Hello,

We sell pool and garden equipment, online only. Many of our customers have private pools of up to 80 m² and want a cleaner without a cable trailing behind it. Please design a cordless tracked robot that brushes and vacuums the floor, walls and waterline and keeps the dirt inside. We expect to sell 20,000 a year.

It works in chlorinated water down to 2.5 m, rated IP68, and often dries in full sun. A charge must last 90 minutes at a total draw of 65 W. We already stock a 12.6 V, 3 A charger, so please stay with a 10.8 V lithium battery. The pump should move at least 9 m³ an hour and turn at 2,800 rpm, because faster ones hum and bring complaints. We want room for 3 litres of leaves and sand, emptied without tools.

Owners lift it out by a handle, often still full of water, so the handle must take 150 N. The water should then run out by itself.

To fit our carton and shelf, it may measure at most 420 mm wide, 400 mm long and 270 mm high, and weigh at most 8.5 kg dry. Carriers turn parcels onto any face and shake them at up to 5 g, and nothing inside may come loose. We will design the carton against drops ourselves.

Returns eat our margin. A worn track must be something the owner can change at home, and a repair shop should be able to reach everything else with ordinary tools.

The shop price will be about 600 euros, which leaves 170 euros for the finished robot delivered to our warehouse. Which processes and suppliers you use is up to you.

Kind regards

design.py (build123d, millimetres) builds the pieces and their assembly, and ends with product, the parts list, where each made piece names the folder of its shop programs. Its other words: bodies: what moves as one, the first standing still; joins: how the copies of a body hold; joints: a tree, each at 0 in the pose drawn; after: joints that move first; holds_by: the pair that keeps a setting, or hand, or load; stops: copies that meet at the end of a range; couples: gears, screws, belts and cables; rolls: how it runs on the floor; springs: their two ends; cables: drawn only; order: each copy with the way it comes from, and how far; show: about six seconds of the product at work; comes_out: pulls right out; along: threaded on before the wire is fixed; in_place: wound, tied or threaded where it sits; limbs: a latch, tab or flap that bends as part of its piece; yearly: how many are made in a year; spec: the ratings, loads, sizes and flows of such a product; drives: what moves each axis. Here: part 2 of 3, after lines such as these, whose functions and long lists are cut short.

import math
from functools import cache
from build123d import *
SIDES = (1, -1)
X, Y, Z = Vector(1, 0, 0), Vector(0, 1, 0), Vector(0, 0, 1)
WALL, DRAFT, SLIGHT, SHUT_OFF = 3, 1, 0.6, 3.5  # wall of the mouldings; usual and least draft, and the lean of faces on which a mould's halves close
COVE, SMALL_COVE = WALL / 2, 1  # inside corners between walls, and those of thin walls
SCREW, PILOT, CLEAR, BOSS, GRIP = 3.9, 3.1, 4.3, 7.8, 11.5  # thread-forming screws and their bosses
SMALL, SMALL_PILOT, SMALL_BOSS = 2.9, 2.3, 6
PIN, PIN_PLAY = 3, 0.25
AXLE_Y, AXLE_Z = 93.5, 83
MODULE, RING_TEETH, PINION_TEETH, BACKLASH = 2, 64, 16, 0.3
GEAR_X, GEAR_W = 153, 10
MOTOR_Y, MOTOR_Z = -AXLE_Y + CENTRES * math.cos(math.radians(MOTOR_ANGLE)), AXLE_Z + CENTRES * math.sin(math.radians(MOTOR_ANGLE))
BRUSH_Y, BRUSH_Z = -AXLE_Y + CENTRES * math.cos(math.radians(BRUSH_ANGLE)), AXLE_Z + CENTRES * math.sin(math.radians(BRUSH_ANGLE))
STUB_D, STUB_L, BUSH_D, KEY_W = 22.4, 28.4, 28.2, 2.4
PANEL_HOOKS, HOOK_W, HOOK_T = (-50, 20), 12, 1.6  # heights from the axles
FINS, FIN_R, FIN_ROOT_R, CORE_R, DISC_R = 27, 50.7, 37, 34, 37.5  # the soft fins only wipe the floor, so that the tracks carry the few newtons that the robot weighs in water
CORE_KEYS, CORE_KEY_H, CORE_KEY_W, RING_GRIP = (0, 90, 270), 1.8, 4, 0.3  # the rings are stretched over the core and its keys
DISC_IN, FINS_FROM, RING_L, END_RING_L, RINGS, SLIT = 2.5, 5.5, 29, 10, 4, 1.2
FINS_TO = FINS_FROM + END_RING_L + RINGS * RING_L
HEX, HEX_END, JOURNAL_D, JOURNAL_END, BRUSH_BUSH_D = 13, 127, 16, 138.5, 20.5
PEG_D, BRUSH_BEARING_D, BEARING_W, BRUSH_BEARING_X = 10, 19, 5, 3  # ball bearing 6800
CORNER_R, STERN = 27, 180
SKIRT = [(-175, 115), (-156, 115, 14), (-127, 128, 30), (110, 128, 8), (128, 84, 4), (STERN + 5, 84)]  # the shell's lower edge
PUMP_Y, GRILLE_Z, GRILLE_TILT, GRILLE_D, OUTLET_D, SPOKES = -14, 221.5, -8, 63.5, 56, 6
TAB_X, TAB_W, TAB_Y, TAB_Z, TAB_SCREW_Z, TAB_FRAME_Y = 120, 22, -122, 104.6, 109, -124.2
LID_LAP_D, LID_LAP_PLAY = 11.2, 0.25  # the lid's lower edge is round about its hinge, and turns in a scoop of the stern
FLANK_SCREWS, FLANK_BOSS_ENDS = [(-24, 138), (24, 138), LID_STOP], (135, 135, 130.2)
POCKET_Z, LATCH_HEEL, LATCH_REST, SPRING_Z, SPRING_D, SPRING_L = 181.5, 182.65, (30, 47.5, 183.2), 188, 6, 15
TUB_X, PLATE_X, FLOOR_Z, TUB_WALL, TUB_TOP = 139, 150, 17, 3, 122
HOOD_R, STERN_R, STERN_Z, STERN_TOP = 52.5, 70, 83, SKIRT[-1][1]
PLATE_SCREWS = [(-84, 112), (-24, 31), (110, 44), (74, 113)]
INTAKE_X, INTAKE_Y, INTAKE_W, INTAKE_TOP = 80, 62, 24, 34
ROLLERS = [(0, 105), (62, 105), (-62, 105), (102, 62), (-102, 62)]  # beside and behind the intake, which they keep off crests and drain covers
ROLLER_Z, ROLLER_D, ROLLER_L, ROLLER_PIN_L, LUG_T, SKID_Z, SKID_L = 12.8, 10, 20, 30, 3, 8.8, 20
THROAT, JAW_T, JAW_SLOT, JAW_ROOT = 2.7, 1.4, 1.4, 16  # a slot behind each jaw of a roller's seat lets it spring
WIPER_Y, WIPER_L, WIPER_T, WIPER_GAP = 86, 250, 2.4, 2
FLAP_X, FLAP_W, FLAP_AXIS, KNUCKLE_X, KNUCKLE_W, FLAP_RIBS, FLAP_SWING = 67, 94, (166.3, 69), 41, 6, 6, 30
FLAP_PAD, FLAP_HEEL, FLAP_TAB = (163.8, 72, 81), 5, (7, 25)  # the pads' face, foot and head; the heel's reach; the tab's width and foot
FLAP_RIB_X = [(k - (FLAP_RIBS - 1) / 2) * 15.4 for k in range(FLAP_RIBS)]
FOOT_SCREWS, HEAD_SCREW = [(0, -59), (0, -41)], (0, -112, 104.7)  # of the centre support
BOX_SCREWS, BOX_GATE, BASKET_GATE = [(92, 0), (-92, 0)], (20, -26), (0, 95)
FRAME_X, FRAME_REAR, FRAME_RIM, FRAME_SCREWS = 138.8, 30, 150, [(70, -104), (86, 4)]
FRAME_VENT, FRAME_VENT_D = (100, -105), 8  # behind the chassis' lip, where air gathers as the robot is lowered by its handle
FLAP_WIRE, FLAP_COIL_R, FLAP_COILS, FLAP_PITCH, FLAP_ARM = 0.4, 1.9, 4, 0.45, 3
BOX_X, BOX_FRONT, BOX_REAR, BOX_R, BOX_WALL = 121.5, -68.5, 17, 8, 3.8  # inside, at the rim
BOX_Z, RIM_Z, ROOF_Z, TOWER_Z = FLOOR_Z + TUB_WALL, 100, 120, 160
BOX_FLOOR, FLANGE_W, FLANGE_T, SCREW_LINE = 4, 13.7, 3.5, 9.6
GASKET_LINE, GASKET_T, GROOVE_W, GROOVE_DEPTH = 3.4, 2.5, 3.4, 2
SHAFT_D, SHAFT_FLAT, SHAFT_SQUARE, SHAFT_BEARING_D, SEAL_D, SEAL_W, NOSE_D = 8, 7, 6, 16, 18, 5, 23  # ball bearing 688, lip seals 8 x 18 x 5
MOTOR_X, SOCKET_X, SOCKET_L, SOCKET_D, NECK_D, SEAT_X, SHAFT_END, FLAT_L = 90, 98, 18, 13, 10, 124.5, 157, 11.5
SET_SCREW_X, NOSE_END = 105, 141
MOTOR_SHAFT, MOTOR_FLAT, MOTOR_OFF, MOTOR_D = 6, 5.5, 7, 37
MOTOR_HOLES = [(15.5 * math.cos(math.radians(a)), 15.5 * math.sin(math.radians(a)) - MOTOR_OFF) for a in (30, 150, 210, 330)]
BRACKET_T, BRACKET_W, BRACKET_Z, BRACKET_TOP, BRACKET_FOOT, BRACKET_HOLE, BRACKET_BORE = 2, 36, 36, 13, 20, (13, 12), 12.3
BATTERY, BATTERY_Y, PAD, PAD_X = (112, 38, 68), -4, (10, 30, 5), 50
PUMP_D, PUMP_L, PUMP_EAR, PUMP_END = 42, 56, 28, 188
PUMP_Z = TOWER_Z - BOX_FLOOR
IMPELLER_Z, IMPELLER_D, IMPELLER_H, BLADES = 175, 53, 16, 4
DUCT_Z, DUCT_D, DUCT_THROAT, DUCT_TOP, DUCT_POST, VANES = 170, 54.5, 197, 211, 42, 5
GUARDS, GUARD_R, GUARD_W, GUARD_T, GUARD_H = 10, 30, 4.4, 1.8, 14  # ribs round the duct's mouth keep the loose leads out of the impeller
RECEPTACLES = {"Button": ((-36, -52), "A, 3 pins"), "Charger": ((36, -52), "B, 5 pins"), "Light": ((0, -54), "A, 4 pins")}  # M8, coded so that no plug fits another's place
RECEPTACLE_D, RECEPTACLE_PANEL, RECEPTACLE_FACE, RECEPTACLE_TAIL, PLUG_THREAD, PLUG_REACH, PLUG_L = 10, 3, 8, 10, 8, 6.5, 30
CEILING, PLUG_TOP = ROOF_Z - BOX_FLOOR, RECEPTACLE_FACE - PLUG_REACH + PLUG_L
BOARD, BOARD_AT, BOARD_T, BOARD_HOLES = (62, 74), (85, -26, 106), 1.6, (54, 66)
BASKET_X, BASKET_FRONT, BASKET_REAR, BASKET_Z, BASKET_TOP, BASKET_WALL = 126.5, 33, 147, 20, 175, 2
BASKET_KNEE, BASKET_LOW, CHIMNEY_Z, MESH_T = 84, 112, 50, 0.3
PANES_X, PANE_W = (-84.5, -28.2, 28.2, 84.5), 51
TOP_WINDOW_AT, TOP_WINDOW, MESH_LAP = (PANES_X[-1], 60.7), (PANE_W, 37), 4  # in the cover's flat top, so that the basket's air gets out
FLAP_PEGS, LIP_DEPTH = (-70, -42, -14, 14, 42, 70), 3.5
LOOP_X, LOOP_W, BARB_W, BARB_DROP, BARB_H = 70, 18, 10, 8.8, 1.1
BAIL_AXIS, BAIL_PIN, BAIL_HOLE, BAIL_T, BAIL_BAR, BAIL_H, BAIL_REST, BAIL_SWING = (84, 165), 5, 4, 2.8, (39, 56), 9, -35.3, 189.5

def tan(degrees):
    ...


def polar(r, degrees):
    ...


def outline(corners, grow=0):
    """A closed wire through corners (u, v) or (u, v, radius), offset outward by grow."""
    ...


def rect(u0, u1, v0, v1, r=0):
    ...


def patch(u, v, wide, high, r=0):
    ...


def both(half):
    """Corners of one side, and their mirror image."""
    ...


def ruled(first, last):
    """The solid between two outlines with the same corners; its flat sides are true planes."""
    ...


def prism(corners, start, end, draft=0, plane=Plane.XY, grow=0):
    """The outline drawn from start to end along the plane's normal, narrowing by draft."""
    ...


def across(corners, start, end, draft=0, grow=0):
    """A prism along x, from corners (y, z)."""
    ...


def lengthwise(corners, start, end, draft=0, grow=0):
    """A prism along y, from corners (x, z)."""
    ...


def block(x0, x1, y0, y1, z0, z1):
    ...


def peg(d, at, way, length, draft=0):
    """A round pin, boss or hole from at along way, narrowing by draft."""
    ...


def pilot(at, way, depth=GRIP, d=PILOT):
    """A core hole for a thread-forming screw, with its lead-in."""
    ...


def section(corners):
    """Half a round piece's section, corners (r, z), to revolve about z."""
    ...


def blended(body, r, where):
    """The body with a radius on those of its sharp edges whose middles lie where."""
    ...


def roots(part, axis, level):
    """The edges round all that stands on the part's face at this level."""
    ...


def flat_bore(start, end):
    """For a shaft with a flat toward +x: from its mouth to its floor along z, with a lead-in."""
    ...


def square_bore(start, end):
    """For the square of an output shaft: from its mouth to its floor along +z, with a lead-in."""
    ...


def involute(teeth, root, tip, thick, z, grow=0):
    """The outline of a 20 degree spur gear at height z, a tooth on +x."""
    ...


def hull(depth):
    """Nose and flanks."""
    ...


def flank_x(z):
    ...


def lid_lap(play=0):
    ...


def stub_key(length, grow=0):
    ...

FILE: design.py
def pinion_teeth():
    pitch = MODULE * PINION_TEETH / 2
    wires = [involute(PINION_TEETH, pitch - 1.25 * MODULE, pitch + MODULE, (math.pi * MODULE - BACKLASH) / 2, z, -z * tan(SLIGHT)) for z in (0, GEAR_W)]
    return Solid.make_loft(wires, ruled=True) - Solid.revolve(section([(7.2, 3), (10.8, 3), (11, GEAR_W), (7, GEAR_W)]), 360, Axis.Z)


def make_pinion():
    end = SHAFT_END - GEAR_X
    with BuildPart() as pinion:
        add(pinion_teeth())
        add(peg(14, (0, 0, 0), -Z, 7, DRAFT))
        add([peg(CLEAR, (0, 0, 0), Z, GEAR_W), peg(8.8, (0, 0, end + WALL), Z, GEAR_W, -DRAFT), square_bore(-7, end)], mode=Mode.SUBTRACT)
    return pinion.part


def hexagon(flats):
    return [polar(flats / math.sqrt(3), 60 * k) for k in range(6)]


def make_brush_gear():
    with BuildPart() as gear:
        add(pinion_teeth())
        add(peg(JOURNAL_D, (0, 0, 0), -Z, GEAR_X - JOURNAL_END, SLIGHT))
        add(prism(hexagon(HEX), JOURNAL_END - GEAR_X, HEX_END - GEAR_X, SLIGHT))
        add([peg(8.2, (0, 0, HEX_END - GEAR_X + WALL), Z, 40, -SLIGHT), peg(CLEAR, (0, 0, -40), Z, 30)], mode=Mode.SUBTRACT)
    return gear.part


def make_brush_bush():
    r, bore, deep = BRUSH_BUSH_D / 2, JOURNAL_D / 2 + 0.15, PLATE_X - TUB_X - 0.5
    with BuildPart() as bush:
        revolve(section([(bore, 2), (bore + 0.5, 2.5), (r + 2.5, 2.5), (r + 2.5, 0), (r + 0.04, 0), (r + 0.04 - deep * tan(SLIGHT), 0.5 - deep), (r - 0.6, -deep), (bore - 0.13, -deep)]), Axis.Z)
    return bush.part


def core_keys(start, end, draft=0):
    return [prism(patch(CORE_R, 0, 2 * CORE_KEY_H, CORE_KEY_W), start, end, draft).rotate(Axis.Z, turn) for turn in CORE_KEYS]


CORE_BORE = CORE_R - 1.9


def make_brush_core():
    seat, end = BRUSH_BEARING_D / 2 - 0.045, BRUSH_BEARING_X + BEARING_W
    with BuildPart() as core:
        revolve(section([(seat + 0.4, DISC_IN), (DISC_R, DISC_IN), (DISC_R, FINS_FROM - 0.1), (CORE_R, FINS_FROM), (CORE_R, FINS_TO), (CORE_BORE, FINS_TO),
                         (CORE_BORE - (FINS_TO - FINS_FROM) * tan(0.55), FINS_FROM, 1), (seat + 2.6, FINS_FROM), (seat + 2.5, end + 3.6), (0, end + 3.6), (0, end + 1.2), (seat - 1.4, end + 1.2), (seat - 1.3, end), (seat, end),
                         (seat, DISC_IN + 0.4)]), Axis.Z)
        add([key - peg(2 * CORE_R - 1, (0, 0, 0), Z, FINS_TO) for key in core_keys(FINS_FROM - 0.2, FINS_TO)])
        add(block(-CORE_R - 1, -CORE_R + 4, -3, 3, FINS_TO - 3, FINS_TO), mode=Mode.SUBTRACT)  # notch for the hub's lug
    return core.part


def make_brush_hub():
    r, floor = CORE_BORE + 0.04, HEX_END - FINS_TO
    with BuildPart() as hub:
        revolve(section([(0, JOURNAL_END - FINS_TO - 0.2), (10, JOURNAL_END - FINS_TO - 0.2), (10.2, 3), (DISC_R, 3), (DISC_R, 0), (r, 0), (r - 0.08, -8), (r - 0.6, -9), (r - 2, -9), (r - 2.2, 0),
                         (10, 0), (9.8, floor - WALL), (BOSS / 2, floor - WALL), (BOSS / 2 - 0.15, floor - GRIP), (0, floor - GRIP)]), Axis.Z)
        add(block(-CORE_R + 0.1, -CORE_BORE + 1, -2.9, 2.9, -2.8, 0))
        add(gate_relief(0), mode=Mode.SUBTRACT)
        add([prism(hexagon(HEX + 0.1), JOURNAL_END - FINS_TO, floor, SLIGHT), pilot((0, 0, floor), -Z, GRIP + 1)], mode=Mode.SUBTRACT)
        revolve(section([(4.1, floor), (6.3, floor), (6.2, floor - 0.6), (4.2, floor - 0.6)]), Axis.Z, mode=Mode.SUBTRACT)  # room for the gate's scar on the gear
        with PolarLocations(21, 4, 45):
            Cylinder(4, 20, mode=Mode.SUBTRACT)  # lets the air out
    return hub.part


def gate_relief(z):
    """Room for the gate's scar on the end of a fin ring."""
    return block(-FIN_ROOT_R - 1, -CORE_R + 0.5, -1.3, 1.3, z, z + 0.5)


def fin_ring(length):
    """One segment of the brush: the sleeve is moulded as rings."""
    high = length - SLIT
    slim = high * tan(0.55)
    with BuildPart() as ring:
        add(peg(2 * FIN_ROOT_R, (0, 0, 0), Z, length, 0.55))
        with PolarLocations(0, FINS):
            add(ruled(*[Pos(0, 0, z) * outline([(FIN_ROOT_R - 1, -0.9 - d), (FIN_R, -0.7 - d), (FIN_R, 0.7 + d), (FIN_ROOT_R - 1, 0.9 + d)]) for z, d in ((0, slim), (high, 0))]))
        add([peg(2 * (CORE_R - RING_GRIP), (0, 0, length), -Z, length, -0.55), *core_keys(length, 0, -0.55)], mode=Mode.SUBTRACT)
        add(gate_relief(0), mode=Mode.SUBTRACT)
    return ring.part


def make_fin_ring():
    return fin_ring(RING_L)


def make_end_ring():
    return fin_ring(END_RING_L)


def head_pilot():
    return peg(PILOT + 0.2, HEAD_SCREW, -Z, GRIP + 3, SLIGHT)


def make_centre_support():
    """A plate between the brushes. It lies against the hood, and is screwed to the chassis at its foot and its head."""
    y, z = BRUSH_Y, BRUSH_Z
    head, top = HEAD_SCREW[1:]
    web = [(y - 18, z - 2, 10), (head - 5.5, top - 14), (head - 5.5, top), (-66, top), (-66, FLOOR_Z - 3), (-80, 8, 8)]
    with BuildPart() as support:
        add(across(web, -1.8, 1.8))
        add(peg(BOSS, HEAD_SCREW, -Z, GRIP + 5))
        add(tub_body(0), mode=Mode.SUBTRACT)
        for s in SIDES:
            add(across(rect(-76, -34, FLOOR_Z - 3, FLOOR_Z), 0, s * 5.5, SLIGHT))
            add([peg(12.6, (0, y, z), X * s, BRUSH_BEARING_X), peg(PEG_D, (0, y, z), X * s, BRUSH_BEARING_X + BEARING_W), peg(PEG_D, (s * (BRUSH_BEARING_X + BEARING_W), y, z), X * s, 0.6, 45)])
        add([peg(4.5, (0, y, z), X * s, 10, -DRAFT) for s in SIDES], mode=Mode.SUBTRACT)
        add([head_pilot(), *[peg(CLEAR, (*spot, 10), Z, 10) for spot in FOOT_SCREWS]], mode=Mode.SUBTRACT)
    return support.part


# Chassis


def tub_profile(depth):
    """The tub's section: the lip for the shell's tabs, the hood round the brush, the floor and the stern."""
    hood, stern, floor = HOOD_R + depth, STERN_R - depth, FLOOR_Z + depth
    lip = TAB_Y + 0.2 + depth
    start = math.degrees(math.acos((lip - BRUSH_Y) / hood))
    on_hood = [(BRUSH_Y + polar(hood, a)[0], BRUSH_Z + polar(hood, a)[1]) for a in (start, 40, 1)]
    low = -math.degrees(math.asin((STERN_Z - floor) / stern))
    on_stern = [(AXLE_Y + polar(stern, a)[0], STERN_Z + polar(stern, a)[1]) for a in (low, -35, -1)]
    foot = on_hood[-1][0] + 0.55
    bend = [(foot, 23), (foot + 0.3 * (23 - floor), floor + 0.3 * (23 - floor)), (foot + 23 - floor, floor)]
    top = [on_stern[-1], (on_stern[-1][0] + 1, 140), (lip - 0.4, 140), on_hood[0]]
    return Plane.YZ * Face(Wire([Edge.make_three_point_arc(*on_hood), Edge.make_line(on_hood[-1], bend[0]), Edge.make_three_point_arc(*bend), Edge.make_line(bend[-1], on_stern[0]),
                                 Edge.make_three_point_arc(*on_stern), *[Edge.make_line(a, b) for a, b in zip(top, top[1:])]]))


@cache
def tub_body(depth):
    whole = Solid.extrude(Pos(-TUB_X, 0, 0) * tub_profile(depth), X * 2 * TUB_X)
    return whole & prism(rect(-TUB_X, TUB_X, -300, 300), 145, 0, SLIGHT * depth / TUB_WALL, grow=-depth * 0.75) if depth else whole


def intake(grow=0):
    return patch(0, INTAKE_Y, 2 * (INTAKE_X + grow), INTAKE_W + 2 * grow, 5 + grow)


def drain_windows():
    return [lengthwise(patch(s * FLAP_X + (k - 1.5) * 21, 47, 17, 18, 2), 180, 130, DRAFT, 0.5) for s in SIDES for k in range(4)]


def knuckles():
    """Each drain flap's two knuckles: x, and the side from which its screw goes in."""
    return [(s * FLAP_X + k * KNUCKLE_X, -k) for s in SIDES for k in SIDES]


def tab_pilot(s):
    return pilot((s * TAB_X, TAB_Y - 0.08, TAB_SCREW_Z), Y, 14)


def tab_frame(s):
    """A rib on the lip, under the shell's tab and up its inner side."""
    side, foot = TAB_X - TAB_W / 2 - 2, TAB_Z - 0.2
    corners = [(side - 1.6, TUB_TOP - 3), (side - 1.6, foot - 1.4, 2.5), (TUB_X - 3, foot - 1.4), (TUB_X - 3, foot), (side, foot, 1), (side, TUB_TOP - 3)]
    return lengthwise([(s * x, *more) for x, *more in corners], TAB_Y + 0.6, TAB_FRAME_Y, DRAFT)


def plate_pilots(s):
    return [pilot((s * (PLATE_X - WALL), *spot), X * -s, 14) for spot in PLATE_SCREWS]


# From a knuckle's middle toward its screw's head: the flap's two eyes, in which the screw cuts its thread, and the ends of the chassis' seats
HEAD_EYE, ARM_EYE = (KNUCKLE_W / 2 + 3.8, KNUCKLE_W / 2 + 0.3), (FLAP_ARM - KNUCKLE_W / 2, -KNUCKLE_W / 2)
SEATS = [ARM_EYE[1] - 0.3 - 3.1 * k for k in range(4)]


def knuckle_seats(mouth):
    """Each screw's end turns in three moulded seats that open rearward (0), upward (90) and rearward again, and so shut it in."""
    d, layers = SMALL + 0.2, list(zip(SEATS, SEATS[1:]))
    seat = lambda start, end: across([(0, -d / 2), (5, -d / 2 - 0.1), (5, d / 2 + 0.1), (0, d / 2)], start, end) + peg(d, (min(start, end), 0, 0), X, abs(end - start))
    return [Pos(x, *FLAP_AXIS) * Rot(mouth, 0, 0) * seat(way * start, way * end) for x, way in knuckles() for start, end in layers[bool(mouth)::2]]

def make_chassis():
    y, z = FLAP_AXIS
    with BuildPart() as tub:
        add(tub_body(0))
        add(blended(tub_body(TUB_WALL), COVE, lambda at: at.Z < 135), mode=Mode.SUBTRACT)
        add(across([(-130, TUB_TOP), (100, TUB_TOP), (125, STERN_TOP), (STERN, STERN_TOP), (STERN, 150), (-130, 150)], -150, 150), mode=Mode.SUBTRACT)
        add(lid_lap(LID_LAP_PLAY), mode=Mode.SUBTRACT)
        add([prism(CHIMNEY, BOX_Z, INTAKE_TOP, SLIGHT, grow=-0.25), prism(CHIMNEY, INTAKE_TOP, INTAKE_TOP + 3, 20, grow=-0.4)])  # the intake's collar fits the basket's chimney
        add(prism(patch(0, WIPER_Y, WIPER_L + 4, WIPER_T + 4, 1), FLOOR_Z, FLOOR_Z - 6, SLIGHT))  # the wiper's slot
        fillet(roots(tub, Axis.Z, BOX_Z) + roots(tub, Axis.Z, FLOOR_Z), SMALL_COVE)
        add([blended(prism(CHIMNEY, BOX_Z, INTAKE_TOP + 3, -SLIGHT, grow=-2.6), SMALL_COVE, lambda at: at.Z < BOX_Z + 1), prism(intake(), FLOOR_Z, BOX_Z + 1)], mode=Mode.SUBTRACT)
        add(drain_windows(), mode=Mode.SUBTRACT)
        add([peg(CLEAR, (*spot, 10), Z, 15) for spot in FOOT_SCREWS + BOX_SCREWS], mode=Mode.SUBTRACT)
        add([peg(10, (*spot, BOX_Z), -Z, 0.6, 45) for spot in (BOX_GATE, BASKET_GATE)], mode=Mode.SUBTRACT)  # room for their gates' scars
        for s in SIDES:
            add(across(patch(MOTOR_Y, MOTOR_Z + 40, NOSE_D + 1.5, NOSE_D + 81.5, NOSE_D / 2), s * 130, s * 145), mode=Mode.SUBTRACT)  # slot for the motor's nose
            add([peg(BOSS + 0.3, (s * TUB_X, *spot), X * s, PLATE_X - WALL - TUB_X, DRAFT) for spot in PLATE_SCREWS])
            add(plate_pilots(s), mode=Mode.SUBTRACT)
            add(prism(rect(s * (TAB_X - 3.8), s * (TAB_X + 3.8), TAB_Y + 1, TAB_Y + 13), TAB_SCREW_Z + 3.8, 95, -DRAFT) & tub_body(TUB_WALL / 2))
            add(peg(8, (s * TAB_X, TAB_Y - 0.08, TAB_SCREW_Z), Y, 1))
            add(tab_frame(s))
            add(tab_pilot(s), mode=Mode.SUBTRACT)
            x, at = FRAME_SCREWS[0]
            add(peg(BOSS, (s * x, at, TUB_TOP), -Z, 28, -SLIGHT) & tub_body(TUB_WALL / 2))
            add(pilot((s * x, at, TUB_TOP), -Z, 28) & tub_body(TUB_WALL), mode=Mode.SUBTRACT)
        add(prism(patch(0, WIPER_Y, WIPER_L, WIPER_T), FLOOR_Z - 6, FLOOR_Z, SLIGHT), mode=Mode.SUBTRACT)
        for x, at in ROLLERS:  # skids lead an edge onto each roller and have the snap seats for its pin
            half = ROLLER_PIN_L / 2
            skid = across([(at + u, *v) for u, *v in both([(SKID_L + 2.4, FLOOR_Z + 7), (SKID_L + 2.2, FLOOR_Z + 1), (3.5, SKID_Z, 2)])], x - half, x + half) - tub_body(TUB_WALL / 2)
            add([skid & prism(rect(x + s * (ROLLER_L / 2 + 0.3), x + s * (ROLLER_L / 2 + 0.3 + LUG_T), max(at - 25, WIPER_Y + 2) if at > WIPER_Y else at - 25, at + 25), FLOOR_Z + 7, 5, DRAFT, grow=0.1) for s in SIDES])
            add([prism(patch(x + s * (half + 1.4), at, 2.2, 6), FLOOR_Z, ROLLER_Z - 1.5, DRAFT) for s in SIDES])  # a stop at each end of the pin
            add([peg(PIN, (x - half, at, ROLLER_Z), X, ROLLER_PIN_L), across([(at + u, ROLLER_Z + v) for u, v in both([(THROAT / 2, 0), (THROAT / 2, -1.5), (2, -4.3)])], x - half, x + half),
                 peg(ROLLER_D + 1, (x - ROLLER_L / 2 - 0.3, at, ROLLER_Z), X, ROLLER_L + 0.6)], mode=Mode.SUBTRACT)
            add([prism(patch(x, at + s * (PIN / 2 + JAW_T + JAW_SLOT / 2), ROLLER_PIN_L, JAW_SLOT), SKID_Z, JAW_ROOT, SLIGHT) for s in SIDES], mode=Mode.SUBTRACT)
        add([prism(rect(-4, 4, TAB_FRAME_Y, TAB_Y + 1), TUB_TOP - 1.6, end, DRAFT) for end in (TUB_TOP, TUB_TOP - 4)])  # the gate's pad
        add(peg(BOSS + 0.6, HEAD_SCREW, -Z, 8, -DRAFT) & tub_body(TUB_WALL / 2))
        add(peg(CLEAR, HEAD_SCREW, -Z, 8), mode=Mode.SUBTRACT)
        ear = across([(155, z - 3.7), (y + 3.4, z - 3.4, 3.2), (y + 3.4, z + 3.4, 3.2), (155, z + 3.7)], -TUB_X, TUB_X) - tub_body(TUB_WALL / 2)
        add([ear & lengthwise(rect(x + way * SEATS[0], x + way * SEATS[3], 55, 85), 158, 172, SLIGHT) for x, way in knuckles()])
        face, foot, head = FLAP_PAD
        add([prism(rect(x + way * HEAD_EYE[0], x + way * SEATS[2], face - 2.5, face), foot, head, SLIGHT) for x, way in knuckles()])  # the flaps' heels stop on these pads
        add([*knuckle_seats(0), *knuckle_seats(90)], mode=Mode.SUBTRACT)
    return tub.part


def frame_opening(grow=0):
    return patch(0, -23.5, 104 + 2 * grow, 87 + 2 * grow, 8 + grow)


def make_frame():
    """Closes the nose above the brush against the pump's draw, and holds the sealed unit down."""
    top, rim = TUB_TOP + TUB_WALL, rect(-132, 132, -114, FRAME_REAR - 0.2, 6)
    with BuildPart() as frame:
        add([block(-150, 150, -180, 40, TUB_TOP, top), prism(rim, top, FRAME_RIM, DRAFT)])
        fillet(roots(frame, Axis.Z, top), COVE)
        add(blended(prism(rim, top, FRAME_RIM, -DRAFT, grow=-TUB_WALL), COVE, lambda at: at.Z < top + 1), mode=Mode.SUBTRACT)
        add(prism(frame_opening(WALL), top, top + 12, DRAFT))
        fillet(roots(frame, Axis.Z, top).filter_by(lambda edge: abs(edge.center().X) < 60 and -80 < edge.center().Y < 25), COVE)
        add(prism(rect(-FRAME_X, FRAME_X, -170, FRAME_REAR), TUB_TOP, FRAME_RIM + 1, DRAFT) & hull(WALL + 0.1), mode=Mode.INTERSECT)
        for s in SIDES:
            add([prism(rect(s * 53, s * 130.5, y - 1.1, y + 1.1), top, top + 12, DRAFT) for y in (-58, -12)])
            add(prism(patch(s * 28, -90, 2.2, 45), top, top + 12, DRAFT))
            add(prism(patch(s * TAB_X, TAB_Y - 1.2, TAB_W + 1.4, 2.9), TUB_TOP, top, -12), mode=Mode.SUBTRACT)  # for the shell's tab
            add([peg(CLEAR, (s * x, y, TUB_TOP), Z, TUB_WALL) for x, y in FRAME_SCREWS], mode=Mode.SUBTRACT)
            add(peg(FRAME_VENT_D, (s * FRAME_VENT[0], FRAME_VENT[1], TUB_TOP), Z, TUB_WALL, -DRAFT), mode=Mode.SUBTRACT)
        add(prism(frame_opening(), TUB_TOP, top + 12, -DRAFT), mode=Mode.SUBTRACT)
        add([peg(3, (x, -140, TUB_TOP), Z, TUB_WALL) for x in (-90, -30, 30, 90)], mode=Mode.SUBTRACT)  # air vents
    return frame.part


HORN = [(-156.5, 113.5), (-152, 124, 40), (-143.5, 133), (-143.5, 119.3)]


def plate_rim():
    """Its upper edge closes on the shell's skirt."""
    return [(-168.5, 11, 39), (-165.5, 90, 50), (-158.2, 114, 3), *SKIRT[2:5], (164.5, STERN_TOP), (164.5, 11, 67)]


def make_left_side_plate():
    web, deep = TUB_X + TUB_WALL, PLATE_X - TUB_X
    cup = lambda d, spot: peg(d, (TUB_X, *spot), X, deep, DRAFT)
    hollow = section([(0, -deep), (15.5, -deep), (15.3, -WALL, COVE), (STUB_D / 2 - 2.9, -WALL), (STUB_D / 2 - 3.2, STUB_L - WALL, COVE), (BOSS / 2, STUB_L - WALL, SMALL_COVE), (BOSS / 2 - 0.2, STUB_L - GRIP), (0, STUB_L - GRIP)])
    with BuildPart() as plate:
        add(across(plate_rim(), TUB_X, PLATE_X, SLIGHT))
        add(across([(-112, 125.5), (-100, 146, 8), (125, 146, 8), (152.5, 105, 8), (152.5, 82), (125.5, 82), (108, 125.5)], TUB_X + 0.3, web))  # inside the shell
        fillet([edge for edge in plate.edges() if abs(edge.center().X - web) < 0.01 and plate.part.is_inside(edge @ 0.5 + Vector(0.5, -0.2, -0.5))], COVE)
        add(blended(across(plate_rim(), PLATE_X, web, DRAFT, -WALL), COVE, lambda at: at.X < web + 1), mode=Mode.SUBTRACT)
        add(across(HORN, PLATE_X, PLATE_X - WALL, DRAFT))  # covers the ring gear ahead of the shell
        stubs = [Plane.YZ.offset(PLATE_X).location * Pos(y, AXLE_Z) * Rot(0, 0, 90) for y in (-AXLE_Y, AXLE_Y)]  # stub axles
        with Locations(*stubs):
            add([peg(37, (0, 0, -deep), Z, deep, DRAFT), peg(STUB_D, (0, 0, 0), Z, STUB_L - 0.6, SLIGHT), peg(STUB_D - 0.6, (0, 0, STUB_L - 0.6), Z, 0.6, 45)])
        fillet(roots(plate, Axis.X, PLATE_X).filter_by(GeomType.CIRCLE).filter_by(lambda edge: abs(2 * edge.radius - STUB_D) < 0.01), SMALL_COVE)
        add([cup(BRUSH_BUSH_D + 5, (BRUSH_Y, BRUSH_Z)), cup(NOSE_D + 5, (MOTOR_Y, MOTOR_Z)), *[cup(BOSS + 5, spot) for spot in PLATE_SCREWS]])
        add([across(patch(0, AXLE_Z + height, HOOK_W + 12, 12, 2), TUB_X, PLATE_X, DRAFT) for height in PANEL_HOOKS])  # sockets for the side panel
        fillet(roots(plate, Axis.X, web), COVE)
        add([across([(a, b - 0.8), (c, d - 0.8), (c, d + 0.8), (a, b + 0.8)], web, PLATE_X - 2, DRAFT) for a, b, c, d in
             ((-164, AXLE_Z, 163, AXLE_Z - 4), (-122, BRUSH_Z - 4, 150, BRUSH_Z + 6))])  # ribs
        add([across(patch(y, 69, 1.6, 113), web, PLATE_X - 2, DRAFT) for y in (-AXLE_Y, AXLE_Y)])
        with Locations(*stubs):
            add(stub_key(STUB_L - 1))
            add([Solid.revolve(hollow, 360, Axis.Z), pilot((0, 0, STUB_L), -Z, GRIP + 1)], mode=Mode.SUBTRACT)
        add([peg(BRUSH_BUSH_D, (PLATE_X, BRUSH_Y, BRUSH_Z), -X, deep, SLIGHT), peg(NOSE_D + 0.4, (TUB_X, MOTOR_Y, MOTOR_Z), X, deep, SLIGHT)], mode=Mode.SUBTRACT)
        add([peg(BOSS + 0.7, (TUB_X, *spot), X, deep - WALL, DRAFT) for spot in PLATE_SCREWS], mode=Mode.SUBTRACT)
        add([peg(CLEAR, (TUB_X, *spot), X, deep) for spot in PLATE_SCREWS], mode=Mode.SUBTRACT)
        for (y, z), end in zip(FLANK_SCREWS, FLANK_BOSS_ENDS):
            face, middle = flank_x(z) - WALL - 0.05, TUB_X + 1.3
            add([peg(BOSS, (middle, y, z), X, face - middle, DRAFT), peg(BOSS, (middle, y, z), -X, middle - end, DRAFT)])
            add(pilot((face, y, z), -X, 14), mode=Mode.SUBTRACT)
        for height in PANEL_HOOKS:
            add([across(patch(0, AXLE_Z + height, HOOK_W + 7.6, 7.6, 1), TUB_X, PLATE_X - WALL, DRAFT), across(patch(0, AXLE_Z + height - math.copysign(0.35, height), HOOK_W + 0.4, HOOK_T + 0.8), TUB_X, PLATE_X)], mode=Mode.SUBTRACT)
    return plate.part


def make_right_side_plate():
    with BuildPart() as plate:
        add(mirror(make_left_side_plate(), Plane.YZ, mode=Mode.PRIVATE))
    return plate.part


def round_stern(r, half):
    return peg(2 * r, (-half, AXLE_Y, STERN_Z), X, 2 * half)


def flap_rib(x, depth):
    return lengthwise(patch(x, 42, 11 - 2 * depth, 21 - 2 * depth), 130, 170, DRAFT) & across([(130, 20), (130.5 - depth * 1.3, 20), (163.6 - depth * 1.3, 54), (130, 54)], x - 8, x + 8)


def knuckle_pilot(s):
    return peg(SMALL_PILOT + 0.1, (s * (KNUCKLE_X - ARM_EYE[1]), *FLAP_AXIS), X * -s, HEAD_EYE[0] - ARM_EYE[1], SLIGHT)


def make_drain_flap():
    y, z = FLAP_AXIS
    with BuildPart() as flap:
        wide, foot = FLAP_TAB
        add(round_stern(STERN_R + 2.1, FLAP_W / 2) & lengthwise(both([(wide / 2, foot, 1.5), (wide / 2, 30), (FLAP_W / 2, 30, 3), (FLAP_W / 2, 62, 3)]), 120, 175))
        add([flap_rib(x, 0) for x in FLAP_RIB_X])
        for s in SIDES:
            arm = [(159, 58), (163, 59), (y + 3.4, z - 2, 3), (y + 3.4, z + 3.4, 3.3), (y - 3.4, z + 3.4, 3.3), (y - 4.5, z - 5.5), (159, 62)]
            eyes = [rect(s * (KNUCKLE_X - inner), s * (KNUCKLE_X - outer), 50, 80) for inner, outer in (HEAD_EYE, ARM_EYE)]
            heel = [(y - 1.2, z + 2.6), (y, z + FLAP_HEEL), (y + 1.2, z + FLAP_HEEL - 0.2), (y + 3, z + 1.2)]  # stops the open flap
            add([across(shape, -FLAP_W, FLAP_W) & lengthwise(eye, y, end, SLIGHT) for eye in eyes for shape in (arm, heel) for end in (155, 175)])
            add(knuckle_pilot(s), mode=Mode.SUBTRACT)
        add([round_stern(STERN_R + 0.05, FLAP_W), *[flap_rib(x, 2) for x in FLAP_RIB_X]], mode=Mode.SUBTRACT)
    return flap.part


FLAP_LEGS = ((-2.35, 9), (-4.95, -11))  # from the hinge: the tips on the stern and on the flap


def flap_legs():
    """Each leg of the flap's spring: where it leaves the coil, and its tip."""
    for (y, z), way, x in zip(FLAP_LEGS, (-1, 1), (FLAP_COILS * FLAP_PITCH, 0)):
        angle = math.degrees(math.atan2(z, y) + way * math.acos(FLAP_COIL_R / math.hypot(y, z)))
        yield Vector(x, *polar(FLAP_COIL_R, angle)), Vector(x, y, z)


def make_flap_spring():
    """Holds the drain flap shut against its weight."""
    r = FLAP_WIRE / 2
    with BuildPart() as spring:
        with BuildSketch(Plane.YZ.offset(-r - 0.02)):  # the coil is drawn as a ring
            Circle(FLAP_COIL_R + r + 0.02)
            Circle(FLAP_COIL_R - r - 0.02, mode=Mode.SUBTRACT)
        extrude(amount=FLAP_COILS * FLAP_PITCH + FLAP_WIRE + 0.04)
        add([peg(FLAP_WIRE, root, tip - root, (tip - root).length) for root, tip in flap_legs()])
    return spring.part


def make_roller():
    r, bore, half = ROLLER_D / 2, PIN / 2 + 0.12, ROLLER_L / 2
    side = [(bore + 0.2, half), (r - 0.25, half, 0.8)]
    with BuildPart() as roller:
        revolve(section([(bore, 0), *side, (r, 0), *[(c[0], -c[1], *c[2:]) for c in side[::-1]]]), Axis.Z)
    return roller.part


def wiper_section():
    return [(-WIPER_T / 2 - 0.2, FLOOR_Z), (WIPER_T / 2 + 0.2, FLOOR_Z), (WIPER_T / 2 + 0.2, FLOOR_Z - 7), (2.6, WIPER_GAP), (1.4, WIPER_GAP), (-WIPER_T / 2 - 0.2, FLOOR_Z - 7)]


def make_wiper():
    with BuildPart() as wiper:
        add(across(wiper_section(), -WIPER_L / 2 - 0.1, WIPER_L / 2 + 0.1))
    return wiper.part


# Filter basket

BASKET_SLOPE = math.degrees(math.atan2(BASKET_TOP - BASKET_LOW, BASKET_REAR - BASKET_KNEE))


def basket_body(depth):
    chamfer_line = [(0, BASKET_Z + depth), (112 - depth * 0.4, BASKET_Z + depth), (152 - depth * 1.4, BASKET_Z + 36), (152, 200), (0, 200)]
    return prism(rect(-BASKET_X, BASKET_X, BASKET_FRONT, BASKET_REAR, 8), BASKET_TOP + depth, BASKET_Z, SLIGHT, grow=depth * (tan(SLIGHT) - 1)) & across(chamfer_line, -140, 140)


def under_rim(rise):
    """All below the basket's rim, which falls toward the stern."""
    knee = BASKET_KNEE + rise * tan(BASKET_SLOPE / 2)
    return across([(20, 0), (20, BASKET_TOP + rise), (knee, BASKET_TOP + rise), (knee + 80, BASKET_TOP + rise - 80 * tan(BASKET_SLOPE)), (knee + 80, 0)], -200, 200)


def wall_plane(turn):
    """The inner face of a wall of the basket, facing in: 0 the front, 180 the rear, 90 and 270 the sides. Its y is the height."""
    middle = (BASKET_FRONT + BASKET_REAR) / 2
    reach = (BASKET_X if turn % 180 else BASKET_REAR - middle) - BASKET_WALL - BASKET_TOP * tan(SLIGHT)
    return Plane(Pos(0, middle) * Rot(0, 0, turn + 180) * Pos(0, reach) * Rot(90 - SLIGHT, 0, 0))


FRONT_MESH, REAR_MESH, COVER_MESH = rect(-114, 114, 30, 168, 2), rect(-114, 114, 57, 106, 2), rect(-114, 114, 6, 78, 2)
TOP_MESH = patch(0, 0, *[size + 2 * MESH_LAP for size in TOP_WINDOW], 2)
SIDE_MESH = [(-46, 30, 2), (22, 30, 2), (46, 56, 2), (46, 112, 2), (-3, 161, 2), (-46, 161, 2)]
SIDE_WINDOWS = [[(-42, 34), (20, 34), (42, 58), (42, 92), (-42, 92)], [(-42, 98), (42, 98), (42, 109), (-6, 157), (-42, 157)]]


def basket_windows(turn):
    if turn % 180:
        panes = [[(-u if turn == 90 else u, v, 2) for u, v in pane] for pane in SIDE_WINDOWS]
    else:
        panes = [patch(x, (low + high) / 2, PANE_W, high - low, 2) for x in PANES_X for low, high in (((61, 102),) if turn else ((34, 96), (102, 164)))]
    return [prism(pane, 0.5, -40, plane=wall_plane(turn)) for pane in panes]


def on_rim():
    """The places of the cover's four loops: on the outer face of the front and rear walls, level with the rim, with y outward."""
    lean = lambda z: (BASKET_TOP + BARB_DROP - z) * tan(SLIGHT)
    return [Pos(s * LOOP_X, y, z) * Rot(0, 0, turn) for y, z, turn in ((BASKET_FRONT + lean(BASKET_TOP), BASKET_TOP, 180), (BASKET_REAR - lean(BASKET_LOW), BASKET_LOW, 0)) for s in SIDES]


def loop_window():
    return lengthwise(rect(-BARB_W / 2 - 0.3, BARB_W / 2 + 0.3, -BARB_DROP - 0.1, 4.4 - BARB_DROP), 0.25, 2.5)


BAIL_WALL = BASKET_X - (BASKET_TOP - BAIL_AXIS[1]) * tan(SLIGHT)


def bail_hole(s):
    return peg(BAIL_HOLE, (s * (BAIL_WALL - BASKET_WALL - 0.3), *BAIL_AXIS), X * s, 40)


PEG_Y = INTAKE_Y - INTAKE_W / 2 - 8
CHIMNEY = rect(-INTAKE_X - 3, INTAKE_X + 3, PEG_Y - 0.5, INTAKE_Y + INTAKE_W / 2 + 3, 4)


def make_basket():
    with BuildPart() as basket:
        add(basket_body(0) & under_rim(0))
        add(basket_body(BASKET_WALL), mode=Mode.SUBTRACT)
        add(prism(CHIMNEY, BASKET_Z, CHIMNEY_Z, SLIGHT, grow=BASKET_WALL))
        add([prism(CHIMNEY, BASKET_Z, CHIMNEY_Z - BASKET_WALL, SLIGHT), prism(intake(-0.5), CHIMNEY_Z - 3, CHIMNEY_Z)], mode=Mode.SUBTRACT)
        add(prism(CHIMNEY, BASKET_Z, BASKET_Z + 1, 45, grow=0.8), mode=Mode.SUBTRACT)  # leads onto the intake's collar, and clears its cove
        with Locations(*[(x, PEG_Y + 1, CHIMNEY_Z) for x in FLAP_PEGS]):  # the inlet flap is buttoned over their heads
            add([peg(3.2, (0, 0, 0), Z, INLET_FLAP_T), peg(3.66, (0, 0, INLET_FLAP_T), Z, 2, 15)])
        barb = [(-0.5, -BARB_DROP), (BARB_H, -BARB_DROP), (BARB_H, 0.6 - BARB_DROP), (-0.5, 4.2 - BARB_DROP)]  # for the cover's loops
        add([place * across(barb, -BARB_W / 2, BARB_W / 2) for place in on_rim()])
        add([*[pane for turn in (0, 90, 180, 270) for pane in basket_windows(turn)], *[bail_hole(s) for s in SIDES]], mode=Mode.SUBTRACT)
    return basket.part


def slope_plane():
    """The underside of the cover's slope, facing down, with y running down it from the knee."""
    return Plane((0, BASKET_KNEE, BASKET_TOP), x_dir=-X, z_dir=(0, *polar(-1, 90 - BASKET_SLOPE)))


def make_basket_cover():
    """Its lip plugs the basket's rim. Four loops snap over the basket's barbs, and a finger under a loop's tab frees it."""
    rim = rect(-BASKET_X, BASKET_X, BASKET_FRONT, BASKET_REAR, 8)
    loop = [(0.3, 0.5), (1.8, 0.5), (1.8, -11.5), (4, -15.5), (2.8, -16.2), (0.45, -12)]
    with BuildPart() as cover:
        add([prism(rim, 90, 190), *[place * prism(rect(-LOOP_W / 2, LOOP_W / 2, -2, 1.8), -10, 10) for place in on_rim()]])
        add(under_rim(BASKET_WALL) - under_rim(0), mode=Mode.INTERSECT)
        add([prism(rect(x - PANE_W / 2, x + PANE_W / 2, 96, 135, 2), 90, 190) for x in PANES_X], mode=Mode.SUBTRACT)
        add([prism(patch(s * TOP_WINDOW_AT[0], TOP_WINDOW_AT[1], *TOP_WINDOW, 2), 90, 190) for s in SIDES], mode=Mode.SUBTRACT)
        lip = prism(rim, BASKET_TOP + 1, 100, SLIGHT, grow=-BASKET_WALL - 0.2) - prism(rim, BASKET_TOP + 1, 100, -SLIGHT, grow=-BASKET_WALL - 2.7)
        add((lip & under_rim(BASKET_WALL / 2)) - under_rim(-LIP_DEPTH))
        add([place * (across(loop, -LOOP_W / 2, LOOP_W / 2) - loop_window()) for place in on_rim()])
    return cover.part


def make_basket_handle():
    """About its pivots, the arms along y."""
    inner, (near, far), half = BASKET_X + 0.4, BAIL_BAR, BAIL_H / 2
    with BuildPart() as handle:
        add([prism(rect(s * inner, s * (inner + BAIL_T), -6.5, far, 1), half + 1, -half, SLIGHT) for s in SIDES])
        add(across([(near, half + 1), (far - 0.3, half + 1), (far - 0.4, 1.5), (near + 6, 1.5), (near + 0.1, 2.55)], -inner - 1.4, inner + 1.4))  # folded, the bar lies on the cover
        add(peg(BAIL_PIN + 0.3, (-140, 0, 0), X, 280), mode=Mode.SUBTRACT)
    return handle.part


def make_handle_pin():
    """Goes through an eye of the handle and snaps into the basket's wall, which lies below z = 0."""
    r, neck, head, barb, catch = BAIL_PIN / 2, BAIL_HOLE / 2 - 0.05, BAIL_T + 0.8, -BASKET_WALL - 0.1, 0.45
    with BuildPart() as pin:
        revolve(section([(0, head + 1.5), (r + 2, head + 1.5, 0.8), (r + 2, head), (r, head), (r, 0.03), (neck, 0.03), (neck, barb), (neck + catch, barb), (neck + catch, barb - 0.4), (neck - 0.4, barb - 2.2), (0, barb - 2.2)]), Axis.Z)
        with BuildSketch(Plane.XY.offset(barb)):  # the barb is oval, so that it closes to the neck's size
            Circle(BAIL_PIN)
            SlotCenterToCenter(2 * catch, 2 * neck, mode=Mode.SUBTRACT)
        extrude(amount=-3, mode=Mode.SUBTRACT)
        add([prism(patch(0, 0, 1.3, 10), barb - 3, head - 0.6)], mode=Mode.SUBTRACT)
    return pin.part


def sheet(corners, thickness):
    with BuildPart() as cut:
        with BuildSketch():
            add(Face(outline(corners)))
        extrude(amount=thickness)
    return cut.part


def make_front_mesh():
    return sheet(FRONT_MESH, MESH_T)


def make_rear_mesh():
    return sheet(REAR_MESH, MESH_T)


def make_side_mesh():
    return sheet(SIDE_MESH, MESH_T)


def make_cover_mesh():
    return sheet(COVER_MESH, MESH_T)


def make_top_mesh():
    return sheet(TOP_MESH, MESH_T)


INLET_FLAP, INLET_FLAP_T, INLET_FLAP_HOLE = rect(-INTAKE_X - 4.5, INTAKE_X + 4.5, PEG_Y - 4, INTAKE_Y + INTAKE_W / 2 + 4.5, 3), 2, 3


def make_inlet_flap():
    with BuildPart() as flap:
        with BuildSketch(Plane.XY.offset(CHIMNEY_Z)):
            add(Face(outline(INLET_FLAP)))
            with Locations(*[(x, PEG_Y + 1) for x in FLAP_PEGS]):
                Circle(INLET_FLAP_HOLE / 2, mode=Mode.SUBTRACT)
        extrude(amount=INLET_FLAP_T)
    return flap.part


# Sealed unit

BOX_RIM = rect(-BOX_X, BOX_X, BOX_FRONT, BOX_REAR, BOX_R)
RIM_CORNER = (BOX_R + SCREW_LINE) / math.sqrt(2) - BOX_R
RIM_SCREWS = [*[(x, y) for x in (-84, -42, 0, 42, 84) for y in (BOX_FRONT - SCREW_LINE, BOX_REAR + SCREW_LINE)],
              *[(s * (BOX_X + RIM_CORNER), y) for s in SIDES for y in (BOX_FRONT - RIM_CORNER, BOX_REAR + RIM_CORNER)],
              *[(s * (BOX_X + SCREW_LINE), (BOX_FRONT + BOX_REAR) / 2) for s in SIDES]]
BRACKET_SCREWS = [(s * (MOTOR_X + BRACKET_HOLE[0]), MOTOR_Y + k * BRACKET_HOLE[1]) for s in SIDES for k in SIDES]
BOARD_SCREWS = [(BOARD_AT[0] + s * BOARD_HOLES[0] / 2, BOARD_AT[1] + k * BOARD_HOLES[1] / 2) for s in SIDES for k in SIDES]
BATTERY_Z = BOX_Z + BOX_FLOOR


def band(middle, wide, start, end):
    """A closed strip round the box's rim."""
    return prism(BOX_RIM, start, end, grow=middle + wide / 2) - prism(BOX_RIM, start, end, grow=middle - wide / 2)


def seal_bore(at, way, depth):
    """The seat of lip seals, from its mouth inward."""
    return peg(SEAL_D - 0.09, at, way, depth).fuse(peg(SEAL_D + 1, at, way, 0.8, 35))


def make_box_base():
    with BuildPart() as base:
        add(prism(BOX_RIM, RIM_Z, BOX_Z, SLIGHT, grow=BOX_WALL))
        fillet(base.edges().group_by(Axis.Z)[0], 4.5)
        add(prism(BOX_RIM, RIM_Z, RIM_Z - 4.4, DRAFT, grow=FLANGE_W))
        add([peg(BOSS, (*spot, RIM_Z - 4), -Z, 8.5, DRAFT) for spot in RIM_SCREWS])
        room = prism(BOX_RIM, RIM_Z, BATTERY_Z, SLIGHT)
        add(room.fillet(1.5, room.edges().group_by(Axis.Z)[0]), mode=Mode.SUBTRACT)
        add(band(GASKET_LINE, GROOVE_W, RIM_Z - GROOVE_DEPTH, RIM_Z), mode=Mode.SUBTRACT)
        add([pilot((*spot, RIM_Z), -Z, 11) for spot in RIM_SCREWS], mode=Mode.SUBTRACT)
        add([peg(BOSS + 0.6, (*spot, BATTERY_Z), Z, 10.5, DRAFT) for spot in FOOT_SCREWS + BOX_SCREWS])
        add([pilot((*spot, BOX_Z), Z) for spot in FOOT_SCREWS + BOX_SCREWS], mode=Mode.SUBTRACT)
        add([peg(BOSS + 0.4, (*spot, BATTERY_Z), Z, BRACKET_Z - BATTERY_Z, DRAFT) for spot in BRACKET_SCREWS])
        add([pilot((*spot, BRACKET_Z), -Z, 12) for spot in BRACKET_SCREWS], mode=Mode.SUBTRACT)
        # the battery's cradle, and ribs against the water's pressure
        front = BATTERY_Y - BATTERY[1] / 2 - 0.2
        add(prism(rect(-BOX_X, BOX_X, front - 2.2, front), BATTERY_Z, BATTERY_Z + 12, SLIGHT))
        for s in SIDES:
            x = s * (BATTERY[0] / 2 + 1.5)
            add(prism(rect(x - 1.3, x + 1.3, front - 1, BOX_REAR + 1), BATTERY_Z, 70, SLIGHT))
            add(prism(rect(x - 1.1, x + 1.1, BOX_FRONT - 0.5, front - 1), BATTERY_Z, BATTERY_Z + 9, SLIGHT))
            add(peg(NOSE_D + 0.3, (s * (BOX_X + 1), MOTOR_Y, MOTOR_Z), X * s, NOSE_END - BOX_X - 1, SLIGHT))
            add([seal_bore((s * NOSE_END, MOTOR_Y, MOTOR_Z), X * -s, NOSE_END - SEAT_X - BEARING_W), peg(SHAFT_BEARING_D - 0.09, (s * SEAT_X, MOTOR_Y, MOTOR_Z), X * s, BEARING_W),
                 peg(SHAFT_BEARING_D + 0.6, (s * (SEAT_X + BEARING_W), MOTOR_Y, MOTOR_Z), X * -s, 0.5, 45), peg(13.6, (s * (BOX_X - 2), MOTOR_Y, MOTOR_Z), X * s, 8)], mode=Mode.SUBTRACT)
    return base.part


def make_gasket():
    with BuildPart() as gasket:
        add(band(GASKET_LINE, GASKET_T - 0.3, 0, GASKET_T))
    return gasket.part


def make_box_cover():
    ceiling, ears = CEILING, PUMP_Z - PUMP_L + 3
    pad_top = BATTERY_Z + BATTERY[2] + PAD[2] * 0.7
    with BuildPart() as cover:
        add([prism(BOX_RIM, RIM_Z, RIM_Z + FLANGE_T, DRAFT, grow=FLANGE_W), prism(BOX_RIM, RIM_Z, RIM_Z - 3, 5, grow=-0.2), prism(BOX_RIM, RIM_Z, ROOF_Z, DRAFT, grow=1.2)])
        fillet(cover.edges().group_by(Axis.Z)[-1], 4)
        add([peg(PUMP_D + 8.5, (0, PUMP_Y, ROOF_Z), Z, TOWER_Z - ROOF_Z, DRAFT), peg(NOSE_D, (0, PUMP_Y, TOWER_Z), Z, 2 * SEAL_W + 1, DRAFT)])
        add([peg(13, (s * DUCT_POST, PUMP_Y, ROOF_Z), Z, DUCT_Z - ROOF_Z, 2.8) for s in SIDES])
        fillet([edge for level in (RIM_Z + FLANGE_T, ROOF_Z, TOWER_Z) for edge in roots(cover, Axis.Z, level)], COVE)
        add(blended(prism(BOX_RIM, RIM_Z - 3, ceiling, DRAFT, grow=-2.5), COVE, lambda at: at.Z > ceiling - 1), mode=Mode.SUBTRACT)
        add(blended(peg(PUMP_D + 2.4, (0, PUMP_Y, ceiling), Z, PUMP_Z - ceiling, DRAFT), COVE, lambda at: at.Z > PUMP_Z - 1), mode=Mode.SUBTRACT)
        add([peg(8.4, (s * DUCT_POST, PUMP_Y, ceiling), Z, DUCT_Z - ceiling - 14, 2.8) for s in SIDES], mode=Mode.SUBTRACT)
        add([pilot((s * DUCT_POST, PUMP_Y, DUCT_Z), -Z) for s in SIDES], mode=Mode.SUBTRACT)
        add([seal_bore((0, PUMP_Y, TOWER_Z + 2 * SEAL_W + 1), -Z, 2 * SEAL_W + 1), peg(11, (0, PUMP_Y, PUMP_Z), Z, 5), peg(16.1, (0, PUMP_Y, PUMP_Z), Z, 1.7)], mode=Mode.SUBTRACT)
        add([peg(BOSS + 0.4, (s * PUMP_EAR, PUMP_Y, ceiling), -Z, ceiling - ears, DRAFT) for s in SIDES])
        add([pilot((s * PUMP_EAR, PUMP_Y, ears), Z) for s in SIDES], mode=Mode.SUBTRACT)
        add([peg(SMALL_BOSS + 0.4, (*spot, ceiling), -Z, ceiling - BOARD_AT[2], DRAFT) for spot in BOARD_SCREWS])
        add([pilot((*spot, BOARD_AT[2]), Z, 9.5, SMALL_PILOT) for spot in BOARD_SCREWS], mode=Mode.SUBTRACT)
        add([prism(patch(s * PAD_X, BATTERY_Y, 2.6, PAD[1] - 4), ceiling, pad_top, SLIGHT) for s in SIDES])  # these hold the battery down
        add([prism(rect(x - 1.1, x + 1.1, BOX_FRONT + 1.5, BOX_REAR - 1.5), ceiling, ceiling - 6, DRAFT) for x in (-74, 74, 98)])
        x, y = FRAME_SCREWS[1]
        add([peg(BOSS + 0.4, (s * x, y, ROOF_Z - 1), way, high, DRAFT) for s in SIDES for way, high in ((Z, TUB_TOP - ROOF_Z + 1), (-Z, 11))])
        add([pilot((s * x, y, TUB_TOP), -Z, 11) for s in SIDES], mode=Mode.SUBTRACT)
        add([peg(CLEAR, (*spot, RIM_Z), Z, FLANGE_T) for spot in RIM_SCREWS], mode=Mode.SUBTRACT)
        for spot, coding in RECEPTACLES.values():
            add([peg(RECEPTACLE_D + 0.2, (*spot, ceiling), Z, BOX_FLOOR), peg(18, (*spot, ceiling + RECEPTACLE_PANEL), Z, BOX_FLOOR, -20)], mode=Mode.SUBTRACT)
    return cover.part

def make_motor_bracket():
    """Stands at the gearbox's face: y up, z along the shaft."""
    low, r = BRACKET_Z - MOTOR_Z, BRACKET_T
    with BuildPart() as bracket:
        add(across([(BRACKET_TOP, 0), (low, 0, 2 * r), (low, BRACKET_FOOT), (low + r, BRACKET_FOOT), (low + r, r, r), (BRACKET_TOP, r)], -BRACKET_W / 2, BRACKET_W / 2))
        fillet(bracket.edges().filter_by(Axis.Z).group_by(Axis.Y)[-1] + bracket.edges().filter_by(Axis.Y).group_by(Axis.Z)[-1], 3)
        Cylinder(BRACKET_BORE / 2, 10, mode=Mode.SUBTRACT)
        with Locations(*MOTOR_HOLES):
            Cylinder(3.4 / 2, 10, mode=Mode.SUBTRACT)
        add([peg(4.5, (s * BRACKET_HOLE[1], low, BRACKET_HOLE[0]), Y, r) for s in SIDES], mode=Mode.SUBTRACT)
    return bracket.part


SHAFT_L, TAP_DEPTH, TAP_DRILL_DEPTH, LEAD_IN = SHAFT_END - SOCKET_X, 9, 11.5, (0.55, 1.5)
SOCKET_BORE, SOCKET_DRILL, SOCKET_DEPTH = MOTOR_SHAFT + 0.03, 5.8, 14


def make_output_shaft():
    r, big, seat, drilled = SHAFT_D / 2, SOCKET_D / 2, SEAT_X - SOCKET_X, SOCKET_DEPTH + 0.6
    outside = [(big - 0.4, 0), (big, 0.4), (big, SOCKET_L - 0.4), (big - 0.4, SOCKET_L), (NECK_D / 2, SOCKET_L), (NECK_D / 2, seat), (r, seat), (r, SHAFT_L - LEAD_IN[1]), (r - LEAD_IN[0], SHAFT_L)]
    tapped = [(2, SHAFT_L), (2, SHAFT_L - TAP_DEPTH), (1.65, SHAFT_L - TAP_DEPTH), (1.65, SHAFT_L - TAP_DRILL_DEPTH), (0, SHAFT_L - TAP_DRILL_DEPTH - 1)]
    socket = [(0, drilled + SOCKET_DRILL / 2 / tan(59)), (SOCKET_DRILL / 2, drilled), (SOCKET_DRILL / 2, SOCKET_DEPTH), (SOCKET_BORE / 2, SOCKET_DEPTH), (SOCKET_BORE / 2, 0)]
    with BuildPart() as shaft:
        revolve(section([*outside, *tapped, *socket]), Axis.Z)
        with PolarLocations(0, 4):
            add(block(SHAFT_SQUARE / 2, 10, -5, 5, SHAFT_L - FLAT_L, SHAFT_L), mode=Mode.SUBTRACT)  # the square for the pinion
        add(peg(4, (0, 0, SET_SCREW_X - SOCKET_X), X, 10), mode=Mode.SUBTRACT)  # M4 set screw
    return shaft.part


BLADE_ROWS = [(6, 4.4, 5.8), (13, 9, 6), (20, 13.5, 6), (27.5, 16, 5.6)]  # radius, half the chord across, half the rise


def blade(thick):
    """One twisted blade. It is left-handed: turning about +z, it drives the water up."""
    return Solid.make_loft([Wire.make_polygon([(r, w * s, IMPELLER_H / 2 - h * s + t * thick / 2) for s, t in ((-1, -1), (1, -1), (1, 1), (-1, 1))]) for r, w, h in BLADE_ROWS])


def under_blade():
    """The room under a blade's middle surface. It widens downward, so that the mould's halves close on slopes."""
    root, tip = BLADE_ROWS[0][0], BLADE_ROWS[-1][0]

    def corner(r, w, h, s, drop):
        flare = 1.5 * drop * tan(SHUT_OFF)
        return r + flare * (2 * (r - root) / (tip - root) - 1), s * (w + 0.2 + flare), IMPELLER_H / 2 - s * h * (w + 0.2 + flare) / w - drop
    return Solid.make_loft([Wire.make_polygon([corner(*row, s, drop) for s, drop in ((-1, 20), (1, 20), (1, 0), (-1, 0))]) for row in BLADE_ROWS])


def make_impeller():
    socket = PUMP_END - IMPELLER_Z
    with BuildPart() as impeller:
        with PolarLocations(0, BLADES):
            add(blade(2.2))
        add(peg(IMPELLER_D, (0, 0, -5), Z, 30), mode=Mode.INTERSECT)
        with PolarLocations(0, BLADES):  # under the blades the hub is drafted the other way
            add(under_blade() & peg(15.5, (0, 0, 0), Z, IMPELLER_H, -SLIGHT))
        revolve(section([(0, 0), (7.7, 0), (7.5, IMPELLER_H, 1), (0, IMPELLER_H)]), Axis.Z)
        add([peg(CLEAR, (0, 0, 0), Z, IMPELLER_H), flat_bore(0, socket)], mode=Mode.SUBTRACT)
    return impeller.part


def make_duct():
    r, throat, top = DUCT_D / 2, DUCT_THROAT - DUCT_Z, DUCT_TOP - DUCT_Z
    with BuildPart() as duct:
        add(prism(both([(20, -22), (DUCT_POST + 5, -4, 4), (DUCT_POST + 5, 4, 4), (20, 22)]), 0, WALL))
        revolve(section([(0, 0), (r + 5.5, 0), (r + 5.5, WALL), (r + 2.7, WALL, 2), (r + 2.25, top - 1), (r + 1.5, top), (0, top)]), Axis.Z)
        revolve(section([(0, 0), (r + 4, 0), (r + 0.3, 0.6, 3.5), (r, throat), (r + 0.2, top), (0, top)]), Axis.Z, mode=Mode.SUBTRACT)
        with PolarLocations(0, VANES):
            add(prism(rect(2, 27.6, 6.2, 8), throat, top - 2, DRAFT) & peg(DUCT_D + 2, (0, 0, 0), Z, top))  # guide vanes
        with PolarLocations(GUARD_R, GUARDS):
            add(prism(patch(0, 0, GUARD_W, GUARD_T, 0.6), WALL, -GUARD_H, SLIGHT))
        add(peg(22, (0, 0, throat), Z, top - 2 - throat, DRAFT))
        add(peg(17.5, (0, 0, throat), Z, top, -DRAFT), mode=Mode.SUBTRACT)
        add([peg(CLEAR, (s * DUCT_POST, 0, 0), Z, WALL) for s in SIDES], mode=Mode.SUBTRACT)
    return duct.part


def make_battery_pad():
    return sheet(patch(0, 0, *PAD[:2], 2), PAD[2])


def make_main_board():
    with BuildPart() as board:
        with BuildSketch():
            RectangleRounded(*BOARD, 3)
            with GridLocations(*BOARD_HOLES, 2, 2):
                Circle(1.6, mode=Mode.SUBTRACT)
        extrude(amount=BOARD_T)
    return board.part


SPRING_WIRE = 0.7


def make_latch_spring():
    with BuildPart() as spring:
        with BuildSketch():  # the coil is drawn as a tube, at its fitted length
            Circle(SPRING_D / 2)
            Circle(SPRING_D / 2 - SPRING_WIRE, mode=Mode.SUBTRACT)
        extrude(amount=SPRING_L)
    return spring.part




def pan_screw(d, length, head, high, crown, tip, point):
    with BuildPart() as screw:
        revolve(section([(0, -length), (tip / 2, -length), (d / 2, point - length), (d / 2, 0), (head / 2, 0), (head / 2, high * 0.5), (crown / 2, high), (0, high)]), Axis.Z)
        with PolarLocations(0, 2, 0, 180):
            add(lengthwise([(-d * 0.52, high), (0, high * 0.25), (d * 0.52, high)], -d / 9, d / 9), mode=Mode.SUBTRACT)  # cross recess
    return screw.part


def tapping_screw(d, length):
    return pan_screw(d, length, round(1.9 * d, 1), round(0.83 * d, 2), 1.25 * d, 0.2 * d, 0.8 * d)


def make_set_screw():
    with BuildPart() as screw:
        revolve(section([(0, 0), (2, 0), (2, -3.5), (1.55, -4), (0, -4)]), Axis.Z)
        add(prism(hexagon(2), 0, -1.6), mode=Mode.SUBTRACT)
    return screw.part


def dowel(d, length):
    with BuildPart() as pin:
        Cylinder(d / 2, length, align=(Align.CENTER, Align.CENTER, Align.MIN))
        chamfer(pin.edges().filter_by(GeomType.CIRCLE), d / 10)
    return pin.part


def grooved_pin(length, start):
    """Half its length, from start, has three ridges that bite into a hole of its own size."""
    with BuildPart() as pin:
        add(dowel(PIN, length))
        with PolarLocations(PIN / 2 - 0.2, 3):
            add(peg(0.6, (0, 0, start + 0.4), Z, length / 2 - 0.8))
    return pin.part


def bearing_ring(bore, outside):
    with BuildPart() as ring:
        revolve(section(rect(bore / 2, outside / 2, 0, BEARING_W, 0.2)), Axis.Z)
    return ring.part


def make_lip_seal():
    r, out = SHAFT_D / 2, SEAL_D / 2 + 0.1  # its rubber jacket is sold oversize
    with BuildPart() as seal:
        revolve(section([(r + 0.9, 0), (out - 0.3, 0), (out, 0.4), (out, SEAL_W), (out - 1.1, SEAL_W), (out - 1.1, 1.4), (r + 1.7, 1.4), (r + 1.7, 4.6), (r + 0.9, 4.6), (r, 3.6), (r + 0.8, 1.4)]), Axis.Z)
    return seal.part


def make_gear_motor():
    top = Align.CENTER, Align.CENTER, Align.MAX
    with BuildPart() as motor:
        with Locations((0, -MOTOR_OFF, 0)):
            Cylinder(MOTOR_D / 2, 24, align=top)  # gearbox
            Cylinder(17.25, 54.8, align=top)  # can
            Cylinder(5, 57.3, align=top)  # rear bearing
            with Locations((0, 0, -57.3)):
                Cylinder(16.25, 1.6, align=top)  # encoder board
                Cylinder(7, 10.5, align=top)  # its magnet
                with Locations((0, 11, 0)):
                    Box(15, 6, 7, align=top)  # socket for six wires
            with PolarLocations(15.5, 6, 30):
                Cylinder(1.5, 7, mode=Mode.SUBTRACT)
        add(peg(12, (0, 0, 0), Z, 6))
        Cylinder(MOTOR_SHAFT / 2 + 0.03, 12, mode=Mode.SUBTRACT)
    return motor.part


def make_gear_motor_shaft():
    with BuildPart() as shaft:
        add(peg(MOTOR_SHAFT, (0, 0, -5.9), Z, 26.9))
        chamfer(shaft.edges().group_by(Axis.Z)[-1], 0.5)
        add(block(MOTOR_FLAT - MOTOR_SHAFT / 2, 5, -5, 5, 9, 22), mode=Mode.SUBTRACT)
    return shaft.part


def make_pump_motor():
    with BuildPart() as motor:
        revolve(section([(0, -PUMP_L), (PUMP_D / 2, -PUMP_L), (PUMP_D / 2, 0, 1.5), (8, 0), (8, 1.5), (SHAFT_D / 2 + 0.05, 1.5), (SHAFT_D / 2 + 0.05, -PUMP_L + 6), (0, -PUMP_L + 6)]), Axis.Z)
        add(prism(patch(0, 0, 2 * PUMP_EAR + 10, 12, 4), -PUMP_L, 3 - PUMP_L))  # ears
        add([peg(CLEAR, (s * PUMP_EAR, 0, -PUMP_L), Z, 3) for s in SIDES], mode=Mode.SUBTRACT)
        add(block(-5, 5, -20, -14, -PUMP_L - 5, -PUMP_L))  # its leads' outlet
    return motor.part
